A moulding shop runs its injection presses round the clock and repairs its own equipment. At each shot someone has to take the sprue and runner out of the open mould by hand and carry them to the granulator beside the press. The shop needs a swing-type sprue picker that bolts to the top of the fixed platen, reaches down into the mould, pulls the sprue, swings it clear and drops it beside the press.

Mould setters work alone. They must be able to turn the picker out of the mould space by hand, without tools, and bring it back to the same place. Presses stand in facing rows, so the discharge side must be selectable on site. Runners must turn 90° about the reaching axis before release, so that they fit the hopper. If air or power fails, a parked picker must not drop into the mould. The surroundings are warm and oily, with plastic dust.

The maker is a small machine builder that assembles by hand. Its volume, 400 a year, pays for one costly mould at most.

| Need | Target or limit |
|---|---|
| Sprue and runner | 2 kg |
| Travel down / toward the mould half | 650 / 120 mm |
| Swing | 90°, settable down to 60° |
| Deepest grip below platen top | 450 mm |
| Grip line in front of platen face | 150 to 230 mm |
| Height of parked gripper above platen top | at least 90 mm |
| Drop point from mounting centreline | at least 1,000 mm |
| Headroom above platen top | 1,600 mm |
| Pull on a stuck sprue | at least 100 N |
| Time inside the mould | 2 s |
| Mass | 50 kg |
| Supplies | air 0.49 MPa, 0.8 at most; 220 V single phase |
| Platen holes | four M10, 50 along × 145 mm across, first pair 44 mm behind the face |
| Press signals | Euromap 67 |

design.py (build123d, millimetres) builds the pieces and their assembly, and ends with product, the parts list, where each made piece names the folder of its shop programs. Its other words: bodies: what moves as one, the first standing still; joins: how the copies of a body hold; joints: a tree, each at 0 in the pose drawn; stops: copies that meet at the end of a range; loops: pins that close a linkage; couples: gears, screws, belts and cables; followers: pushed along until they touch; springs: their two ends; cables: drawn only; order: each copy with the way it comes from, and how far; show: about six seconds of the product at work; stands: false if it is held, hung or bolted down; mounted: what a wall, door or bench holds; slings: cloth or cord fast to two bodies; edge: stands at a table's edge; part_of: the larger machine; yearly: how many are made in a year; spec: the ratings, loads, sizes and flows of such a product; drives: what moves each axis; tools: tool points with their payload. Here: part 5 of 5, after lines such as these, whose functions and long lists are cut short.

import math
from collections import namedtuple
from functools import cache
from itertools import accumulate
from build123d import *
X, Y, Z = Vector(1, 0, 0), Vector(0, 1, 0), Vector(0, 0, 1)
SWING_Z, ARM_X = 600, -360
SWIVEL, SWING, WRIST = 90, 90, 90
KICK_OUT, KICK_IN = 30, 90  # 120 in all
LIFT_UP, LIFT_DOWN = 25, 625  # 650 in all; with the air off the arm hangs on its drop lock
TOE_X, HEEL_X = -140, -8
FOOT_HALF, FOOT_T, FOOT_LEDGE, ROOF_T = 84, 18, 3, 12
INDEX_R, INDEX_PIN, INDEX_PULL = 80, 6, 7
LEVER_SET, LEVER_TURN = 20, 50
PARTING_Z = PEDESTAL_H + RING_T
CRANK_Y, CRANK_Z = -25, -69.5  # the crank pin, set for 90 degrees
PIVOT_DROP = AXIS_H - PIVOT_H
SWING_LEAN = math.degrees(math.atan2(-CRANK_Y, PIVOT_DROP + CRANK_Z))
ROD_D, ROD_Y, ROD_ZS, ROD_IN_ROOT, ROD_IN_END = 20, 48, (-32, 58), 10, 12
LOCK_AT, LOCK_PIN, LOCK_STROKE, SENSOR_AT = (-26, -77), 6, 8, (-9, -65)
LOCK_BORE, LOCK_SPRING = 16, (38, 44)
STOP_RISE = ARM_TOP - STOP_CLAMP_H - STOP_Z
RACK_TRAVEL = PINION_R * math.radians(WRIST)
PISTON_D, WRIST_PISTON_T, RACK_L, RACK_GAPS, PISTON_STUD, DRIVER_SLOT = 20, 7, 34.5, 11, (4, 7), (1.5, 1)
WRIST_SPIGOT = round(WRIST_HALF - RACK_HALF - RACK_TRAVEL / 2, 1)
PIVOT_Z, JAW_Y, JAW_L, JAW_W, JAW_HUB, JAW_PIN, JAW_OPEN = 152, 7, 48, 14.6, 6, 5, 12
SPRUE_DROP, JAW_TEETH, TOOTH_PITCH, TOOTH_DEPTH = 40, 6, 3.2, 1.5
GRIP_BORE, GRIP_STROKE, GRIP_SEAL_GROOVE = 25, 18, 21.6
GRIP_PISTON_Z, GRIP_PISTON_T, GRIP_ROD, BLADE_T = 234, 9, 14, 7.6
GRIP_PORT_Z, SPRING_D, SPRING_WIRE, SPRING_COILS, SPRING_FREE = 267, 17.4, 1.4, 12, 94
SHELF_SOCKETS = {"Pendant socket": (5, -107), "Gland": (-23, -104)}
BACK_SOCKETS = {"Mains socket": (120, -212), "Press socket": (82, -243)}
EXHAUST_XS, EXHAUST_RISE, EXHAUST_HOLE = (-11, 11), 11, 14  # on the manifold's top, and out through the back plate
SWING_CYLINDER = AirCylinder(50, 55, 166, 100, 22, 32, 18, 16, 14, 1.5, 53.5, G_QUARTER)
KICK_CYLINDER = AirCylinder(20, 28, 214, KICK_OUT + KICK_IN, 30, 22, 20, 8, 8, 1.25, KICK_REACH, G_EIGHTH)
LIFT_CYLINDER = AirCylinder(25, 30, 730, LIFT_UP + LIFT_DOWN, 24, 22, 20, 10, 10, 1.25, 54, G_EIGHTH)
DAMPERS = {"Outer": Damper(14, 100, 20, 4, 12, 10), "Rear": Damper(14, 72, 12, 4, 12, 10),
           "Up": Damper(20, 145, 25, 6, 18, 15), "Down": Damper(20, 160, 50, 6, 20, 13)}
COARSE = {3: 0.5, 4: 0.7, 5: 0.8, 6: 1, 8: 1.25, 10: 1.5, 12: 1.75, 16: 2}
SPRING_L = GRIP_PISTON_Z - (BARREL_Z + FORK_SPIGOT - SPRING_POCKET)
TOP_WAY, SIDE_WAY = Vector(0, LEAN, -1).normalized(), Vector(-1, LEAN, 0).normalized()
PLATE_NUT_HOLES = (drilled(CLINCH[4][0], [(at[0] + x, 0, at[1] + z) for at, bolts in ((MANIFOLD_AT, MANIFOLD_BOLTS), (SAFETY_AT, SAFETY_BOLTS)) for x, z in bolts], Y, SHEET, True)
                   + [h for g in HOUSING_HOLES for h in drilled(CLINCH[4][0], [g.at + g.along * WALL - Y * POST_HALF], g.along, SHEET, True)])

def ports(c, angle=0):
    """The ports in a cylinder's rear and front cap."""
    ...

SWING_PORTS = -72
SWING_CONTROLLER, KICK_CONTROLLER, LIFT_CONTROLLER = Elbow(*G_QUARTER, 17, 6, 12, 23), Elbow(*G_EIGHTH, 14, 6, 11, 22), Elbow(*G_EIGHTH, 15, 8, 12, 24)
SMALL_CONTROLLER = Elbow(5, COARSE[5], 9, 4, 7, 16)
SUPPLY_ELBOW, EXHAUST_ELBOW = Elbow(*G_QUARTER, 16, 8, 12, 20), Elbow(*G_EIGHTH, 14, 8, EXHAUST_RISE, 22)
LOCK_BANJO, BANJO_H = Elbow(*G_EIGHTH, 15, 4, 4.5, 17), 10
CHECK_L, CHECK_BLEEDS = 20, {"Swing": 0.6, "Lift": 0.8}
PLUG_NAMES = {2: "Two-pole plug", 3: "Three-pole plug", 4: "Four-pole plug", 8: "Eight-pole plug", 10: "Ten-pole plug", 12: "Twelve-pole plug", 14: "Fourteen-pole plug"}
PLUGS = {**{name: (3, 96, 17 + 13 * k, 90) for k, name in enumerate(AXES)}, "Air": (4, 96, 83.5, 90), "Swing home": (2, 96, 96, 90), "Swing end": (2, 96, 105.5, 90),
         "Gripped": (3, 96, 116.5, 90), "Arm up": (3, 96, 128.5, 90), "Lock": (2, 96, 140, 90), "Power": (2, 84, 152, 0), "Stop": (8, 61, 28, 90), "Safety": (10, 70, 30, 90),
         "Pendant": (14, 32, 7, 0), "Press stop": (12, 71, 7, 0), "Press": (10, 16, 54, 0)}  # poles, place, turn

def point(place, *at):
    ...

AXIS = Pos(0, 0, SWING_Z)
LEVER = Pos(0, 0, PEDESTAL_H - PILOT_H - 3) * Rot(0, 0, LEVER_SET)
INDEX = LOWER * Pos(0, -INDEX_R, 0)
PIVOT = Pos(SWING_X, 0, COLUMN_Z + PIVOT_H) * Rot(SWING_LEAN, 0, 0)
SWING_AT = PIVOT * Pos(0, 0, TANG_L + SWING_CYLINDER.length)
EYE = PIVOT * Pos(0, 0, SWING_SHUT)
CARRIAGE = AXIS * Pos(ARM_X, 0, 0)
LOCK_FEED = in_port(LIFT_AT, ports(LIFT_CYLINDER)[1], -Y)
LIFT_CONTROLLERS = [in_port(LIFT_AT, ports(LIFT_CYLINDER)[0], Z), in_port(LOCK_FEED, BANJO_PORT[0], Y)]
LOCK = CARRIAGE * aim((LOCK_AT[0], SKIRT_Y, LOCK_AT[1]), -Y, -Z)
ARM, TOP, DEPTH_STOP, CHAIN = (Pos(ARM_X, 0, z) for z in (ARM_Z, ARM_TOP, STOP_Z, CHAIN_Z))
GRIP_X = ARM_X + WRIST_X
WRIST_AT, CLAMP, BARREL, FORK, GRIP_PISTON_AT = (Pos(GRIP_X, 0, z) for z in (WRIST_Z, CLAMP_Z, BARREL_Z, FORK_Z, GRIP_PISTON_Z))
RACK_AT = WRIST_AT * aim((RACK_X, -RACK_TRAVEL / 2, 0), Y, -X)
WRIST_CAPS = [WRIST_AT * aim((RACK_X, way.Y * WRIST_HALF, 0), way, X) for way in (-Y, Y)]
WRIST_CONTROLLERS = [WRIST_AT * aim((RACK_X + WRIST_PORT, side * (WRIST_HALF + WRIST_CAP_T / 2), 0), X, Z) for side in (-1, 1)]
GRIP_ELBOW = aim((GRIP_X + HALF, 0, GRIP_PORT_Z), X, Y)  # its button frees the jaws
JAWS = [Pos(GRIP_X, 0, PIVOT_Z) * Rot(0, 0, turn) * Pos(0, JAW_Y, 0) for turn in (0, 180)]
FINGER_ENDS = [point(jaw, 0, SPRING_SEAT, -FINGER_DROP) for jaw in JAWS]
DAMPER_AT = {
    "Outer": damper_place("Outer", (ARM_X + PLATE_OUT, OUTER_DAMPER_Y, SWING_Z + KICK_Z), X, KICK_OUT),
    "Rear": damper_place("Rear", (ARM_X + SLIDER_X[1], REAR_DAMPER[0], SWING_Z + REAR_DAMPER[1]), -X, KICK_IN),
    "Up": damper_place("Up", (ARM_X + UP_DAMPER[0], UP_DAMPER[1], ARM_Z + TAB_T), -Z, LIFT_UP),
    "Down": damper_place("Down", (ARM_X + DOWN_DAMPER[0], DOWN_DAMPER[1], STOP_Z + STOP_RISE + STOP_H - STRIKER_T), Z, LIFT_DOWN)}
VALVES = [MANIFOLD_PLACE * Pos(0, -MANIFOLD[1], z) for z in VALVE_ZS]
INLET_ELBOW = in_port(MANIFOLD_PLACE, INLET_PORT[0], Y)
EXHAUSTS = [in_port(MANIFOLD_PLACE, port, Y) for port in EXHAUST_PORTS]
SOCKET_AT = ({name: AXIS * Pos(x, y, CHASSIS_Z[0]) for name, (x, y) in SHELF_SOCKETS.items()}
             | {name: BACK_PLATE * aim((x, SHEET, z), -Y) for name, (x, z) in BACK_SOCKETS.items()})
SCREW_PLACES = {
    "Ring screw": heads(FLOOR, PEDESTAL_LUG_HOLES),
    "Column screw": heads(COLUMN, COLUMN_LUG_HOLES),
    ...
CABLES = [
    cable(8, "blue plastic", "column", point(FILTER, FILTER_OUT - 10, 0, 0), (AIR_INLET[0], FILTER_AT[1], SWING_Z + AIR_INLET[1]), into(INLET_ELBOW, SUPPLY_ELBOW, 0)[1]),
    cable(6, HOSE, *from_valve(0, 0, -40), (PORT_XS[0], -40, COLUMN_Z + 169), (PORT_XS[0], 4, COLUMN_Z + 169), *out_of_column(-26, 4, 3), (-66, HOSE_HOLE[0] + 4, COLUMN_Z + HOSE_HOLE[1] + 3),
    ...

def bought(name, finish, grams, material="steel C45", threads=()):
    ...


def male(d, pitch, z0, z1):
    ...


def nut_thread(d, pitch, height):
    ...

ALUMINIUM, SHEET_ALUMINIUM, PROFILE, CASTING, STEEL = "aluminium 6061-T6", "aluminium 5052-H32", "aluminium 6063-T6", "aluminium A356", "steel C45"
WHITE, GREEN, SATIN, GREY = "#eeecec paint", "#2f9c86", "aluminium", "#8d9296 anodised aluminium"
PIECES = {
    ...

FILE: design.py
    "Pendant socket": bought("panel socket M16, 14 poles", "black plastic", 18, "PBT-GF30", male(16, 1, 0, 8)),
    "Socket nut": bought("ring nut M16 x 1", "nickel", 4, "brass C360", nut_thread(16, 1, 4)),
    "Gland nut": bought("ring nut M12 x 1.5", "black plastic", 1, "PA6", nut_thread(12, 1.5, 4)),
    "Power supply": bought("enclosed power supply 220 V to 24 V 25 W, with fuse", SATIN, 200, ALUMINIUM),
    **{name: bought(f"JST XH header and plug, {poles} poles", "white plastic", 1, "PA6") for poles, name in PLUG_NAMES.items()},
    "Stop button": bought("emergency stop button 22 mm, four normally closed contacts, 24 V 3 A, with keyed plug", "#7a1a20 plastic", 45, "PC", male(22, 1, -12, 0)),
    "Power switch": bought("lit power switch 22 mm, two poles, 250 V 3 A, with keyed plug", "#35c49a plastic", 35, "PC", male(22, 1, -12, 0)),
    "Fuse holder": bought("panel fuse holder with fuse 5 x 20, 250 V 2 A slow", "black plastic", 8, "PBT-GF30", male(12, 1, -12, 0)),
    "Fuse nut": bought("ring nut M12 x 1", "black plastic", 1, "PA6", nut_thread(12, 1, 4)),
    "Button nut": bought("ring nut M22 x 1", "black plastic", 2, "PA6", nut_thread(22, 1, 5)),
}


def named(name, *numbers):
    """The copies of a piece with these numbers; all of them, for a screw."""
    return [f"{name}-{k}" for k in numbers or range(1, len(SCREW_PLACES.get(name, [0])) + 1)]


def each(*names):
    return [copy for name in names for copy in named(name)]


def put(what, way=None, travel=40, **more):
    step = {"put": what if isinstance(what, list) else [what] if what.startswith("@") else named(what), **more}
    return {**step, "from": list(way), "travel": travel} if way else step


def group(name, *steps):
    return {"group": name, "steps": list(steps)}


def rings(name):
    return each(f"{name} inner ring", f"{name} outer ring")


def unit(name):
    return each(f"{name} absorber", f"{name} plunger", f"{name} cap")


ALONG_SWING = point(PIVOT, 0, 0, 1) - PIVOT.position
PORT_WAY = -ports(SWING_CYLINDER, SWING_PORTS)[0].along.rotate(Axis.X, SWING_LEAN)
PLATE_NUTS = named("Plate nut", *range(1, len(PLATE_NUT_HOLES) + 1))
ALL_VALVES = each("Swing valve", "Kick valve", "Lift valve", "Tool valve", "Grip valve")
BOARD_PLUGS = [f"{name}-{k + 1}" for poles, name in PLUG_NAMES.items() for k in range([p[0] for p in PLUGS.values()].count(poles))]

ORDER = [
    put("Pedestal"), put(named("Jack screw", 1, 2, 3, 4), Z, 25), put(named("Jack nut", 1, 2, 3, 4), Z, 25),
    group("swivel", put("Lower ring"), put(each("Swivel stop pin", "Nut pin"), Z), put("Upper ring", Z), put("Clamp nut", Z, 50),
          put(each("Index body", "Index pin"), -Z), put("Lock washer", -Z), put("Lock screw", -Z, 60)),
    put("@swivel", Z, 80), *[put(named("Ring screw", *pair), path=[[0, 0, -28], [0, side * 40, 0]]) for pair, side in (((1, 3), -1), ((2, 4), 1))],
    put("Lock handle", path=[[0, 0, -16], [0, 110, 0]]), put("Handle screw", -Z, 16),
    put("Column", Z), put("Column screw", Z, 30), put("Grommet", -X, 20),
    group("shaft", put("Swing shaft"), put(rings("Front"), X, 140), put("Spacer", X, 130), put("Flange pin", -X, 30), put("Window liner", Y, 25)),
    put("@shaft", -X, 150), put(rings("Rear"), X), put("Shaft nut", X), put("Bearing cap", -X, 90), put("Bearing cap screw", -X, 20),
    group("eye", put("Rod eye"), put(rings("Eye"), -X), put("Crank pin", -X), put("Eye nut", X, 20)),
    group("swing cylinder", put(each("Swing barrel", "Swing rod")), put("Swing rod nut", ALONG_SWING), put("@eye", ALONG_SWING),
          put(named("Swing speed controller", 1, 2), PORT_WAY, 20), put(named("Reed switch", 1, 2), -Y, 20), put(named("Switch band", 1, 2), in_place="tied")),
    put("@swing cylinder", -X, 80), put("Pivot screw", -X, 70),
    group("carriage", put("Slider"), put(named("Circlip", 1, 3), X, 30), put(named("Ball bushing", 2, 4), -X, 130), put(named("Bushing spacer", 1, 3), -X, 90), put(named("Bushing spacer", 2), -X, 90), put(named("Ball bushing", 1, 3), -X, 60),
          put(named("Circlip", 2), -X, 30), put("Nose cap", -X, 20), put("Nose cap screw", -X, 20), put("Hose bracket", Y, 20), put("Hose bracket screw", Y, 15),
          put("Side plate", -Y), put("Side plate screw", Y, 60), put(named("Guide block", 1, 2), X), put("Guide screw", -X, 20), put("Kick joint", -X, 20),
          put("Carriage floor", -Z), put("Floor screw", -Z), put("Carriage roof", Z), put("Roof screw", Z), put(unit("Down"), Z, 170), put(named("Lift absorber nut", 2), Z, 90),
          put("Arm-up switch", Y), put("Switch nut", Y), put("Chain support", Z), put("Support screw", Z, 20), put(named("Hose bush", 2), Z, 10)),
    group("kick", put("Kick bracket"), put(unit("Outer"), -X, 90), put(named("Kick absorber nut", 1), -X, 80), put(each("Kick barrel", "Kick rod"), -X, 120),
          put("Nose nut", X, 90), put("Kick nut", X, 30), put(named("Kick speed controller", 1, 2), Z, 20)),
    group("beam", put("Root"), put("Eye bolt", Z), put("Beam", -X), put("Beam screw", X), put(named("Slot nut", 1, 2, 3, 4), -X, 430), put(named("Guide rod", 1, 2), -X, 540), put("Rod screw", X)),
    put("@beam", -X, 60), put("Flange screw", -X, 35), put("Crank washer", -X, 25), put("Crank nut", -X, 25),
    put("Rear stop", -Y, 60), put("Rear stop screw", -Y, 20), put(unit("Rear"), -X, 80), put(named("Kick absorber nut", 2), X, 50),
    put("@carriage", -X, 380), put("@kick", -X, 260), put("Bracket screw", -Y, 110),
    put("End plate", -X, 90), put("End screw", -X, 35), put(named("Rod clamp screw", 1), -Z, 20), put(named("Rod clamp screw", 2), Z, 20),
    put("Hose keeper", Y, 70), put("Keeper screw", -Z, 15), put(named("Bundle tie", 1, 2, 3), in_place="tied"),
    put(each("Lift barrel", "Lift rod"), Z, 260), put(named("Nose nut", 2), -Z, 80), put("Lift rod nut", -Z), put(unit("Up"), -Z, 90), put(named("Lift absorber nut", 1), -Z, 130),
    put("Lock feed", X, 20), put(named("Lift speed controller", 1, 2), X, 20), put(named("Hose tie", 1, 2, 3), in_place="tied"),
    put("Carriage cover", -Y), put(named("Cover screw", 1, 2), -Y, 15), put(named("Cover screw", 3), X, 15),
    group("front piston", put(named("Wrist piston", 1)), put(named("Piston seal", 1), -Y, 15)),
    group("back piston", put(named("Wrist piston", 2)), put(named("Piston seal", 2), Y, 15)),
    group("pinion", put("Pinion shaft"), put(rings("Low"), -Z, 45)),
    group("front cap", put(named("Wrist cap", 1)), put(named("Cap seal", 1), Y, 10)),
    group("back cap", put(named("Wrist cap", 2)), put(named("Cap seal", 2), -Y, 10)),
    group("piston", put("Gripper piston"), put("Gripper seal", Z, 15)),
    group("back jaw", put(named("Jaw", 1)), put(named("Roller", 1), Z, 15), put(named("Roller pin", 1), X, 20)),
    group("front jaw", put(named("Jaw", 2)), put(named("Roller", 2), Z, 15), put(named("Roller pin", 2), X, 20)),
    group("gripper", put("Gripper fork"), put("@back jaw", Y), put(named("Jaw pin", 1), X), put("Finger spring", -Y, 25), put("@front jaw", -Y), put(named("Jaw pin", 2), X),
          put("Jaw spring", Z), put("@piston", Z, 90), put("Grip flag", -Y, 20), put("Gripper barrel", Z), put(named("Fork screw", 1), -X, 15), put(named("Fork screw", 2), X, 15),
          put("Gripper clamp", Z), put("Barrel screw", Z), put("Grip switch", -Y), put("Grip switch screw", -Y, 20), put("Release elbow", X, 15), put("Gripper tie", in_place="tied")),
    group("wrist", put("Wrist body"), put("Rack", -Y, 70), put("@pinion", -Z, 50), put("Retainer", -Z), put("Retainer screw", -Z, 15),
          put("Wrist circlip", Z, 35), put(rings("Top"), Z, 30),  # the bearing is pressed on by its inner ring, with the shaft's end on the anvil
          put(named("Wrist circlip", 2), Z, 25), put("@front piston", -Y, 30), put("@back piston", Y, 40),
          put("@front cap", -Y, 15), put("@back cap", Y, 15), put(named("Wrist cap screw", 1, 2, 3, 4), -Y, 20), put(named("Wrist cap screw", 5, 6, 7, 8), Y, 20), put("Accessory screw", -Y, 12),
          put(named("Wrist speed controller", 1, 2), X, 15), put("@gripper", -Z), put("Keep screw", -Y, 15), put("Clamp screw", -X, 30)),
    group("arm", put("Arm"), put("Hose bush", X, 10), put("Rail", -X), put("Rail screw", -X, 25), put("Foot plate", -Z), put("Foot screw", -Z, 30), put("@wrist", -Z), put("Wrist screw", Z, 25),
          put("Grip regulator", -Z), put("Regulator screw", Z, 20), put("Lock catch", Y, 30), put("Catch screw", Y, 20),
          put("Striker tab", Z), put("Tab screw", Z, 25), put("Floating joint", Z, 30)),
    put("@arm", -Z, 950), put(each("Lock barrel", "Lock pin"), Y, 40), put("Elbow", -Z, 15), put(named("Reed switch", 3), Y, 40), put("Lock band", in_place="tied"),
    put("Depth stop", Z, 200), put("Stop screw", Y, 20), put("Chain bracket", Z), put("Top screw", Z, 20),
    put(each("Energy chain") + named("Chain end", 1, 2), Z, 200), put(named("Chain screw", 1, 2), Y, 15), put(named("Chain screw", 3, 4), -Y, 15),
    group("valves", put("Manifold"), put(ALL_VALVES, -Y), put("Valve screw", -Y, 35), put(each("Port plug", "Swing check", "Lift check"), -Y, 15),
          put("Inlet elbow", -Z, 15), put(named("Exhaust elbow", 1, 2), Z, 15)),
    group("back plate", put("Back plate"), *[put([nut], hole.along, 5) for nut, hole in zip(PLATE_NUTS, PLATE_NUT_HOLES)], put("Fuse holder", Y, 45), put("Fuse nut", -Y),
          put(named("Earth stud", 2), Y, 15), put(named("Earth nut", 2), -Y, 15), put(each(*BACK_SOCKETS), Y, 20), put(named("Socket nut", 1, 2), -Y, 15)),
    put("@back plate", Y, 70), put("Back plate screw", Y, 15), put("@valves", -Y, 60), put("Manifold screw", -Y, 35), put(named("Silencer", 1, 2), Y, 20),
    put("Safety relay", -Y), put("Safety relay screw", -Y, 15), put("Filter regulator", Y), put("Filter screw", Y, 15),
    group("chassis", put("Chassis"), put(named("Standoff", 1, 2, 3, 4) + named("Clinch nut", 1, 2) + each("Earth stud"), Y, 15), put("Earth nut", -Y, 15),
          put(each(*SHELF_SOCKETS), -Z, 20), put(named("Socket nut", 3) + each("Gland nut"), Z, 15), put("Power supply", -Y), put("Supply screw", -Y, 15)),
    group("board", put("Relay board"), put(BOARD_PLUGS, -Y, 15)),
    put("@chassis", -Y, 80), put("Chassis screw", -Y, 15), put("@board", -Y), put("Board screw", -Y, 12),

    group("housing", put("Housing"), put("Panel", -Y, 10), put(each("Stop button", "Power switch"), -Y, 45), put(named("Button nut", 1, 2), Y, 45)),
    put("@housing", -Y, 260), put(named("Housing screw", 1, 2), -TOP_WAY, 15), put(named("Housing screw", 3, 4), -SIDE_WAY, 15),
]

BODIES = {
    "base": each("Pedestal"),
    "lock lever": each("Lock screw", "Lock handle", "Handle screw"),
    "index pin": each("Index pin"),
    "column": (each("Upper ring", "Column", "Column screw", "Grommet", "Front outer ring", "Rear outer ring", "Bearing cap", "Bearing cap screw", "Pivot screw",
                    "Back plate", "Back plate screw", "Manifold", "Manifold screw", "Swing check", "Lift check", "Port plug", "Valve screw",
                    "Fuse holder", "Fuse nut", "Inlet elbow", "Safety relay", "Safety relay screw", "Filter regulator", "Filter screw",
                    "Chassis", "Chassis screw", *SOCKET_AT, "Gland nut", "Power supply", "Supply screw", "Relay board", "Board screw",
                    "Housing", "Housing screw", "Panel", "Stop button", "Power switch")
               + [c for name in ("Exhaust elbow", "Silencer", "Clinch nut", "Button nut", "Earth stud", "Earth nut") for c in named(name, 1, 2)]
               + named("Standoff", 1, 2, 3, 4) + named("Socket nut", 1, 2, 3) + ALL_VALVES + PLATE_NUTS + BOARD_PLUGS),
    "swing barrel": each("Swing barrel") + [c for name in ("Swing speed controller", "Reed switch", "Switch band") for c in named(name, 1, 2)],
    "swing rod": each("Swing rod", "Rod eye", "Eye outer ring", "Swing rod nut"),
    "beam": (each("Swing shaft", "Window liner", "Front inner ring", "Rear inner ring", "Spacer", "Shaft nut", "Flange pin", "Flange screw", "Root", "Eye bolt", "Crank pin", "Eye inner ring", "Eye nut", "Crank washer",
                  "Crank nut", "Beam", "Beam screw", "Rod screw", "End plate", "End screw", "Rod clamp screw", "Kick bracket", "Bracket screw", "Rear stop", "Rear stop screw",
                  "Hose keeper", "Keeper screw", "Kick barrel", "Nose nut", "Outer absorber", "Rear absorber")
             + [c for name in ("Guide rod", "Bundle tie", "Kick absorber nut") for c in named(name, 1, 2)] + named("Slot nut", 1, 2, 3, 4) + named("Kick speed controller", 1, 2)),
    "carriage": (each("Slider", "Side plate", "Side plate screw", "Guide screw", "Kick rod", "Kick nut", "Kick joint", "Carriage floor", "Floor screw", "Carriage roof", "Roof screw", "Carriage cover",
                      "Cover screw", "Chain support", "Support screw", "Lift barrel", "Up absorber", "Down absorber", "Lock barrel", "Arm-up switch", "Switch nut", "Energy chain",
                      "Bushing spacer", "Nose cap", "Nose cap screw", "Hose bracket", "Hose bracket screw", "Lock feed", "Lock band", "Elbow")
                 + named("Ball bushing", 1, 2, 3, 4) + named("Bushing spacer", 2, 3) + named("Circlip", 1, 2, 3) + named("Guide block", 1, 2) + named("Lift absorber nut", 1, 2) + named("Hose tie", 1, 2, 3)
                 + named("Lift speed controller", 1, 2) + named("Reed switch", 3) + named("Chain end", 1) + named("Chain screw", 1, 2)
                 + named("Nose nut", 2) + named("Hose bush", 2) + named("Bundle tie", 3)),
    "lock pin": each("Lock pin"),
    "arm": (each("Arm", "Hose bush", "Lift rod nut", "Rail", "Rail screw", "Foot plate", "Foot screw", "Striker tab", "Tab screw", "Floating joint", "Lift rod", "Lock catch", "Catch screw", "Chain bracket", "Top screw",
                 "Grip regulator", "Regulator screw", "Wrist body", "Wrist screw", "Wrist cap screw", "Low outer ring", "Top outer ring", "Retainer", "Retainer screw", "Accessory screw")
            + [c for name in ("Wrist cap", "Cap seal", "Wrist circlip", "Wrist speed controller") for c in named(name, 1, 2)] + named("Chain end", 2) + named("Chain screw", 3, 4)),
    "depth stop": each("Depth stop", "Stop screw"),
    "rack": each("Rack") + named("Wrist piston", 1, 2) + named("Piston seal", 1, 2),
    "gripper": (each("Pinion shaft", "Low inner ring", "Top inner ring", "Gripper clamp", "Clamp screw", "Barrel screw", "Gripper barrel", "Gripper tie", "Gripper fork", "Fork screw",
                     "Grip switch", "Grip switch screw", "Jaw spring", "Keep screw", "Release elbow") + named("Jaw pin", 1, 2)),
    "gripper piston": each("Gripper piston", "Gripper seal", "Grip flag"),
    "back jaw": each("Jaw", "Roller", "Roller pin", "Finger spring"),
    "front jaw": [f"{name}-2" for name in ("Jaw", "Roller", "Roller pin")],
    **{f"{name.lower()} plunger": each(f"{name} plunger", f"{name} cap") for name in DAMPERS},
}


def joint(name, kind, on, moves, at, axis, low, high, **more):
    return {"name": name, "type": kind, "on": on, "moves": moves, "at": list(at), "axis": list(axis), "range": [low, high], **more}


def stop(name, at, a, b):
    return {"joint": name, "at": at, "between": [f"{a}-1" if a[-1].isalpha() else a, f"{b}-1" if b[-1].isalpha() else b]}


def thrust(bore, rod=0, pressure=0.49):
    return round(pressure * math.pi / 4 * (bore ** 2 - rod ** 2))


def drive(name, fixed, moving, bore, rod, speed, lever=1, spring=0):
    """Rated at 0.49 MPa, peak at 0.8, less a return spring's force; lever, in metres, turns the thrust into a torque."""
    rated, peak = (round((thrust(bore, rod, p) - spring) * lever, 1) for p in (0.49, 0.8))
    return {"joint": name, "by": each(fixed, moving), "rated": rated, "peak": peak, "speed": speed}


def mouth(fitting, elbow):
    return point(fitting, elbow.reach - 2, 0, elbow.high)


def air_way(inlet, outlet):
    return {"of": "air", "bar": 8, "in": list(inlet), "out": list(outlet), "bore": 1.5}


DAMPER_WAYS = {"Outer": ("beam", X, "Side plate-1"), "Rear": ("beam", -X, "Slider-1"), "Up": ("carriage", -Z, "Striker tab-1"), "Down": ("carriage", Z, "Depth stop-1")}
SET_DEPTH = LIFT_DOWN - STOP_RISE
SWING_LEVER = -CRANK_Z * PIVOT_DROP / math.hypot(CRANK_Z, PIVOT_DROP - CRANK_Y)
SPRING_RATE = 81500 * SPRING_WIRE ** 4 / (8 * SPRING_COILS * (SPRING_D - SPRING_WIRE) ** 3)

product = {
    "name": "Swing-type sprue picker",
    "yearly": 400,
    "part_of": "injection moulding machine",
    "stands": False,
    "mounted": each("Pedestal"),
    "edge": [-1, 0, FOOT_LEDGE - TOE_X],
    "pieces": PIECES,
    "bodies": BODIES,
    "joins": [
        ["Swivel stop pin-1", "Lower ring-1", "press"], ["Nut pin-1", "Lower ring-1", "press"], ["Grommet-1", "Column-1", "snap"],
        ["Front inner ring-1", "Swing shaft-1", "press"], ["Rear inner ring-1", "Swing shaft-1", "press"], ["Rear outer ring-1", "Column-1", "press"],
        ["Flange pin-1", "Swing shaft-1", "press"], ["Eye outer ring-1", "Rod eye-1", "press"], ["Hose bush-1", "Arm-1", "press"], ["Hose bush-2", "Chain support-1", "press"],
        ["Window liner-1", "Swing shaft-1", "snap"], *[[f"Bundle tie-{k}", c, "tie"] for k, c in enumerate(each("Hose keeper", "Hose keeper", "Hose bracket"), 1)],
        ["Low inner ring-1", "Pinion shaft-1", "press"], ["Top inner ring-1", "Pinion shaft-1", "press"], *[[c, "Wrist body-1", "snap"] for c in named("Wrist circlip", 1, 2)],
        ["Gripper clamp-1", "Pinion shaft-1", "clamp"], ["Gripper tie-1", "Gripper barrel-1", "tie"],
        ["Earth stud-1", "Chassis-1", "press"], ["Earth stud-2", "Back plate-1", "press"], ["Panel-1", "Housing-1", "glue"], *[["Energy chain-1", c, "snap"] for c in named("Chain end", 1, 2)],
        # The ports' toothed collets hold what is plugged in
        ["Port plug-1", "Grip valve-1", "press"], *[[f"{axis} check-1", f"{axis} valve-1", "press"] for axis in CHECK_BLEEDS], *[[f"Silencer-{k}", f"Exhaust elbow-{k}", "press"] for k in (1, 2)],
        *[[c, "Gripper fork-1", "press"] for c in named("Jaw pin", 1, 2)], *[[f"Roller pin-{k}", f"Jaw-{k}", "press"] for k in (1, 2)],
        *[[f"Switch band-{k}", c, "clamp"] for k in (1, 2) for c in ("Swing barrel-1", f"Reed switch-{k}")], *[["Lock band-1", c, "clamp"] for c in ("Lock barrel-1", "Reed switch-3")],
        *[[c, "Slider-1", "snap"] for c in named("Circlip", 1, 2, 3)], *[[c, "Lift barrel-1", "tie"] for c in named("Hose tie", 1, 2, 3)],
        *[[c, "Chassis-1", "press"] for c in named("Standoff", 1, 2, 3, 4) + named("Clinch nut", 1, 2)], *[[c, "Back plate-1", "press"] for c in PLATE_NUTS],
        *[[c, "Relay board-1", "solder"] for c in BOARD_PLUGS],  # only the header is soldered, and its plug pulls out
    ],
    "joints": [
        joint("lock", "screw", "base", "lock lever", LEVER.position, Z, -LEVER_TURN, 0, pitch=COARSE[16]),
        joint("index", "slide", "base", "index pin", INDEX.position, -Z, 0, INDEX_PULL, holds_by=each("Index body", "Index pin")),
        joint("swivel", "hinge", "base", "column", (0, 0, PARTING_Z), -Z, 0, SWIVEL, after={"lock": -LEVER_TURN, "index": INDEX_PULL}, holds_by=each("Upper ring", "Lower ring")),
        # The crank pin, moved along its slot, also gives any angle down to 50 degrees and the other side; only this setting is listed
        joint("swing", "hinge", "column", "beam", AXIS.position, -X, 0, SWING),
        joint("swing cylinder", "hinge", "column", "swing barrel", PIVOT.position, X, -1, 8),
        # The end lock's bolt springs into the piston at home and keeps the arm upright without air. Air on the rear port draws it back; at home and at a stop that port is vented
        joint("swing stroke", "slide", "swing barrel", "swing rod", SWING_AT.position, ALONG_SWING, 0, SWING_CYLINDER.stroke, holds_by=each("Swing barrel", "Swing rod")),
        joint("kick", "slide", "beam", "carriage", (ARM_X, ROD_Y, SWING_Z), X, -KICK_OUT, KICK_IN),
        joint("drop lock", "slide", "carriage", "lock pin", LOCK.position, Y, 0, LOCK_STROKE),
        joint("lift", "slide", "carriage", "arm", CARRIAGE.position, -Z, -LIFT_UP, LIFT_DOWN, after={"drop lock": LOCK_STROKE, "depth": STOP_RISE}),
        joint("depth", "slide", "arm", "depth stop", DEPTH_STOP.position, Z, -SET_DEPTH, STOP_RISE, holds_by=["Stop screw-1", "Rail-1"]),
        joint("wrist", "hinge", "arm", "gripper", WRIST_AT.position, Z, 0, WRIST),
        joint("rack", "slide", "arm", "rack", RACK_AT.position, Y, 0, RACK_TRAVEL),
        joint("grip", "slide", "gripper", "gripper piston", GRIP_PISTON_AT.position, Z, 0, GRIP_STROKE),
        joint("back jaw", "hinge", "gripper", "back jaw", JAWS[0].position, X, 0, JAW_OPEN),
        joint("front jaw", "hinge", "gripper", "front jaw", JAWS[1].position, -X, 0, JAW_OPEN),
        *[joint(f"{name.lower()} absorber", "slide", on, f"{name.lower()} plunger", DAMPER_AT[name].position, -way, 0, DAMPERS[name].stroke) for name, (on, way, _) in DAMPER_WAYS.items()],
    ],
    "stops": [
        stop("swivel", 0, "Swivel stop pin", "Upper ring"), stop("swivel", SWIVEL, "Swivel stop pin", "Upper ring"),
        *[stop(name, at, a, b) for name, a, b, ends in (
            ("index", "Index pin", "Index body", (0, INDEX_PULL)), ("kick", "Kick rod", "Kick barrel", (-KICK_OUT, KICK_IN)),
            ("lift", "Lift rod", "Lift barrel", (-LIFT_UP, LIFT_DOWN)), ("drop lock", "Lock pin", "Lock barrel", (0, LOCK_STROKE))) for at in ends],
        stop("depth", -SET_DEPTH, "Depth stop", "Down cap"), stop("depth", STOP_RISE, "Depth stop", "Chain bracket"),
        stop("rack", 0, "Wrist piston-1", "Wrist cap-1"), stop("rack", RACK_TRAVEL, "Wrist piston-2", "Wrist cap-2"),
        stop("back jaw", 0, "Jaw-1", "Jaw-2"), stop("grip", 0, "Gripper piston", "Roller"),  # the wedge seats between the rollers of the shut jaws
        stop("grip", GRIP_STROKE, "Gripper piston", "Gripper barrel"),
    ],
    "loops": [{"between": ["swing rod", "beam"], "at": list(EYE.position), "axis": list(X)}],
    "couples": [{"follows": "wrist", "drive": "rack", "ratio": WRIST / RACK_TRAVEL, "between": ["Pinion shaft-1", "Rack-1"]}],
    "followers": [
        *[{"joint": f"{name.lower()} absorber", "between": [f"{name} cap-1", striker], "toward": -1} for name, (_, _, striker) in DAMPER_WAYS.items()],
        *[{"joint": name, "between": [f"Roller-{k}", "Gripper piston-1"], "toward": 1} for k, name in enumerate(("back jaw", "front jaw"), 1)],
    ],
    "springs": [
        {"copy": "Jaw spring-1", "from": ["gripper", [GRIP_X, 0, GRIP_PISTON_Z - SPRING_L]], "to": ["gripper piston", [GRIP_X, 0, GRIP_PISTON_Z]]},
        {"copy": "Finger spring-1", "from": ["back jaw", list(FINGER_ENDS[0])], "to": ["front jaw", list(FINGER_ENDS[1])]},
    ],
    "slings": [["Energy chain-1", "carriage", "arm"]],
    "drives": [
        # The torque at 90 degrees, where the weight asks most; it is 30 N m at home and 69 half way
        drive("swing", "Swing barrel", "Swing rod", SWING_CYLINDER.bore, 0, 120, SWING_LEVER / 1000),
        drive("kick", "Kick barrel", "Kick rod", KICK_CYLINDER.bore, KICK_CYLINDER.rod, 500),
        drive("lift", "Lift barrel", "Lift rod", LIFT_CYLINDER.bore, LIFT_CYLINDER.rod, 1900),  # going down; the speed controller is set to hold the rise to 1500
        drive("drop lock", "Lock barrel", "Lock pin", LOCK_BORE, LOCK_PIN, 100, spring=LOCK_SPRING[1]),  # the air under the lift's piston works it
        drive("rack", "Wrist body", "Wrist piston", PISTON_D, 0, 50),
        drive("grip", "Gripper barrel", "Gripper piston", GRIP_BORE, 0, 120, spring=SPRING_RATE * (SPRING_FREE - SPRING_L)),
    ],
    "tools": [{"on": "Gripper fork-1", "at": [GRIP_X, 0, PIVOT_Z - SPRUE_DROP], "payload_kg": 2}],
    "cables": CABLES,
    "order": ORDER,
    "show": [
        {"move": {"drop lock": LOCK_STROKE, "lift": -LIFT_UP, "kick": -KICK_OUT, "grip": GRIP_STROKE}, "seconds": 0.4},
        {"move": {"lift": SET_DEPTH}, "seconds": 0.7}, {"move": {"kick": KICK_IN}, "seconds": 0.4}, {"move": {"grip": 0}, "seconds": 0.25},
        {"move": {"kick": -KICK_OUT}, "seconds": 0.4}, {"move": {"lift": -LIFT_UP}, "seconds": 0.7}, {"move": {"swing": SWING}, "seconds": 0.9},
        {"move": {"lift": SET_DEPTH, "rack": RACK_TRAVEL}, "seconds": 0.7}, {"move": {"grip": GRIP_STROKE}, "seconds": 0.25},
        {"move": {"lift": -LIFT_UP, "rack": 0}, "seconds": 0.7}, {"move": {"swing": 0}, "seconds": 0.9},
        {"move": {"lift": 0, "kick": 0, "grip": 0}, "seconds": 0.3}, {"move": {"drop lock": 0}, "seconds": 0.15},
    ],
    "spec": {
        "grams": 41000,
        "volts": 220, "watts": 25, "mates": [["Pedestal-1", "holes 50 x 145"]],
        "flows": [
            air_way(mouth(INLET_ELBOW, SUPPLY_ELBOW), point(VALVES[-1], 0, 2, 0)),
            *[air_way(point(VALVES[0], x, 2, 0), point(fitting, EXHAUST_ELBOW.reach + 10, 0, EXHAUST_ELBOW.high)) for x, fitting in zip(EXHAUST_XS, EXHAUSTS)],
            air_way(mouth(LIFT_CONTROLLERS[1], LIFT_CONTROLLER), mouth(LOCK_FEED, LOCK_BANJO)),
            *[air_way(mouth(fitting, SMALL_CONTROLLER), point(cap, 0, 0, 1 - WRIST_SPIGOT)) for fitting, cap in zip(WRIST_CONTROLLERS, WRIST_CAPS)],
            air_way(mouth(GRIP_ELBOW, SMALL_CONTROLLER), point(GRIP_PISTON_AT, 0, 0, GRIP_PISTON_T + 5)),
        ],
    },
}
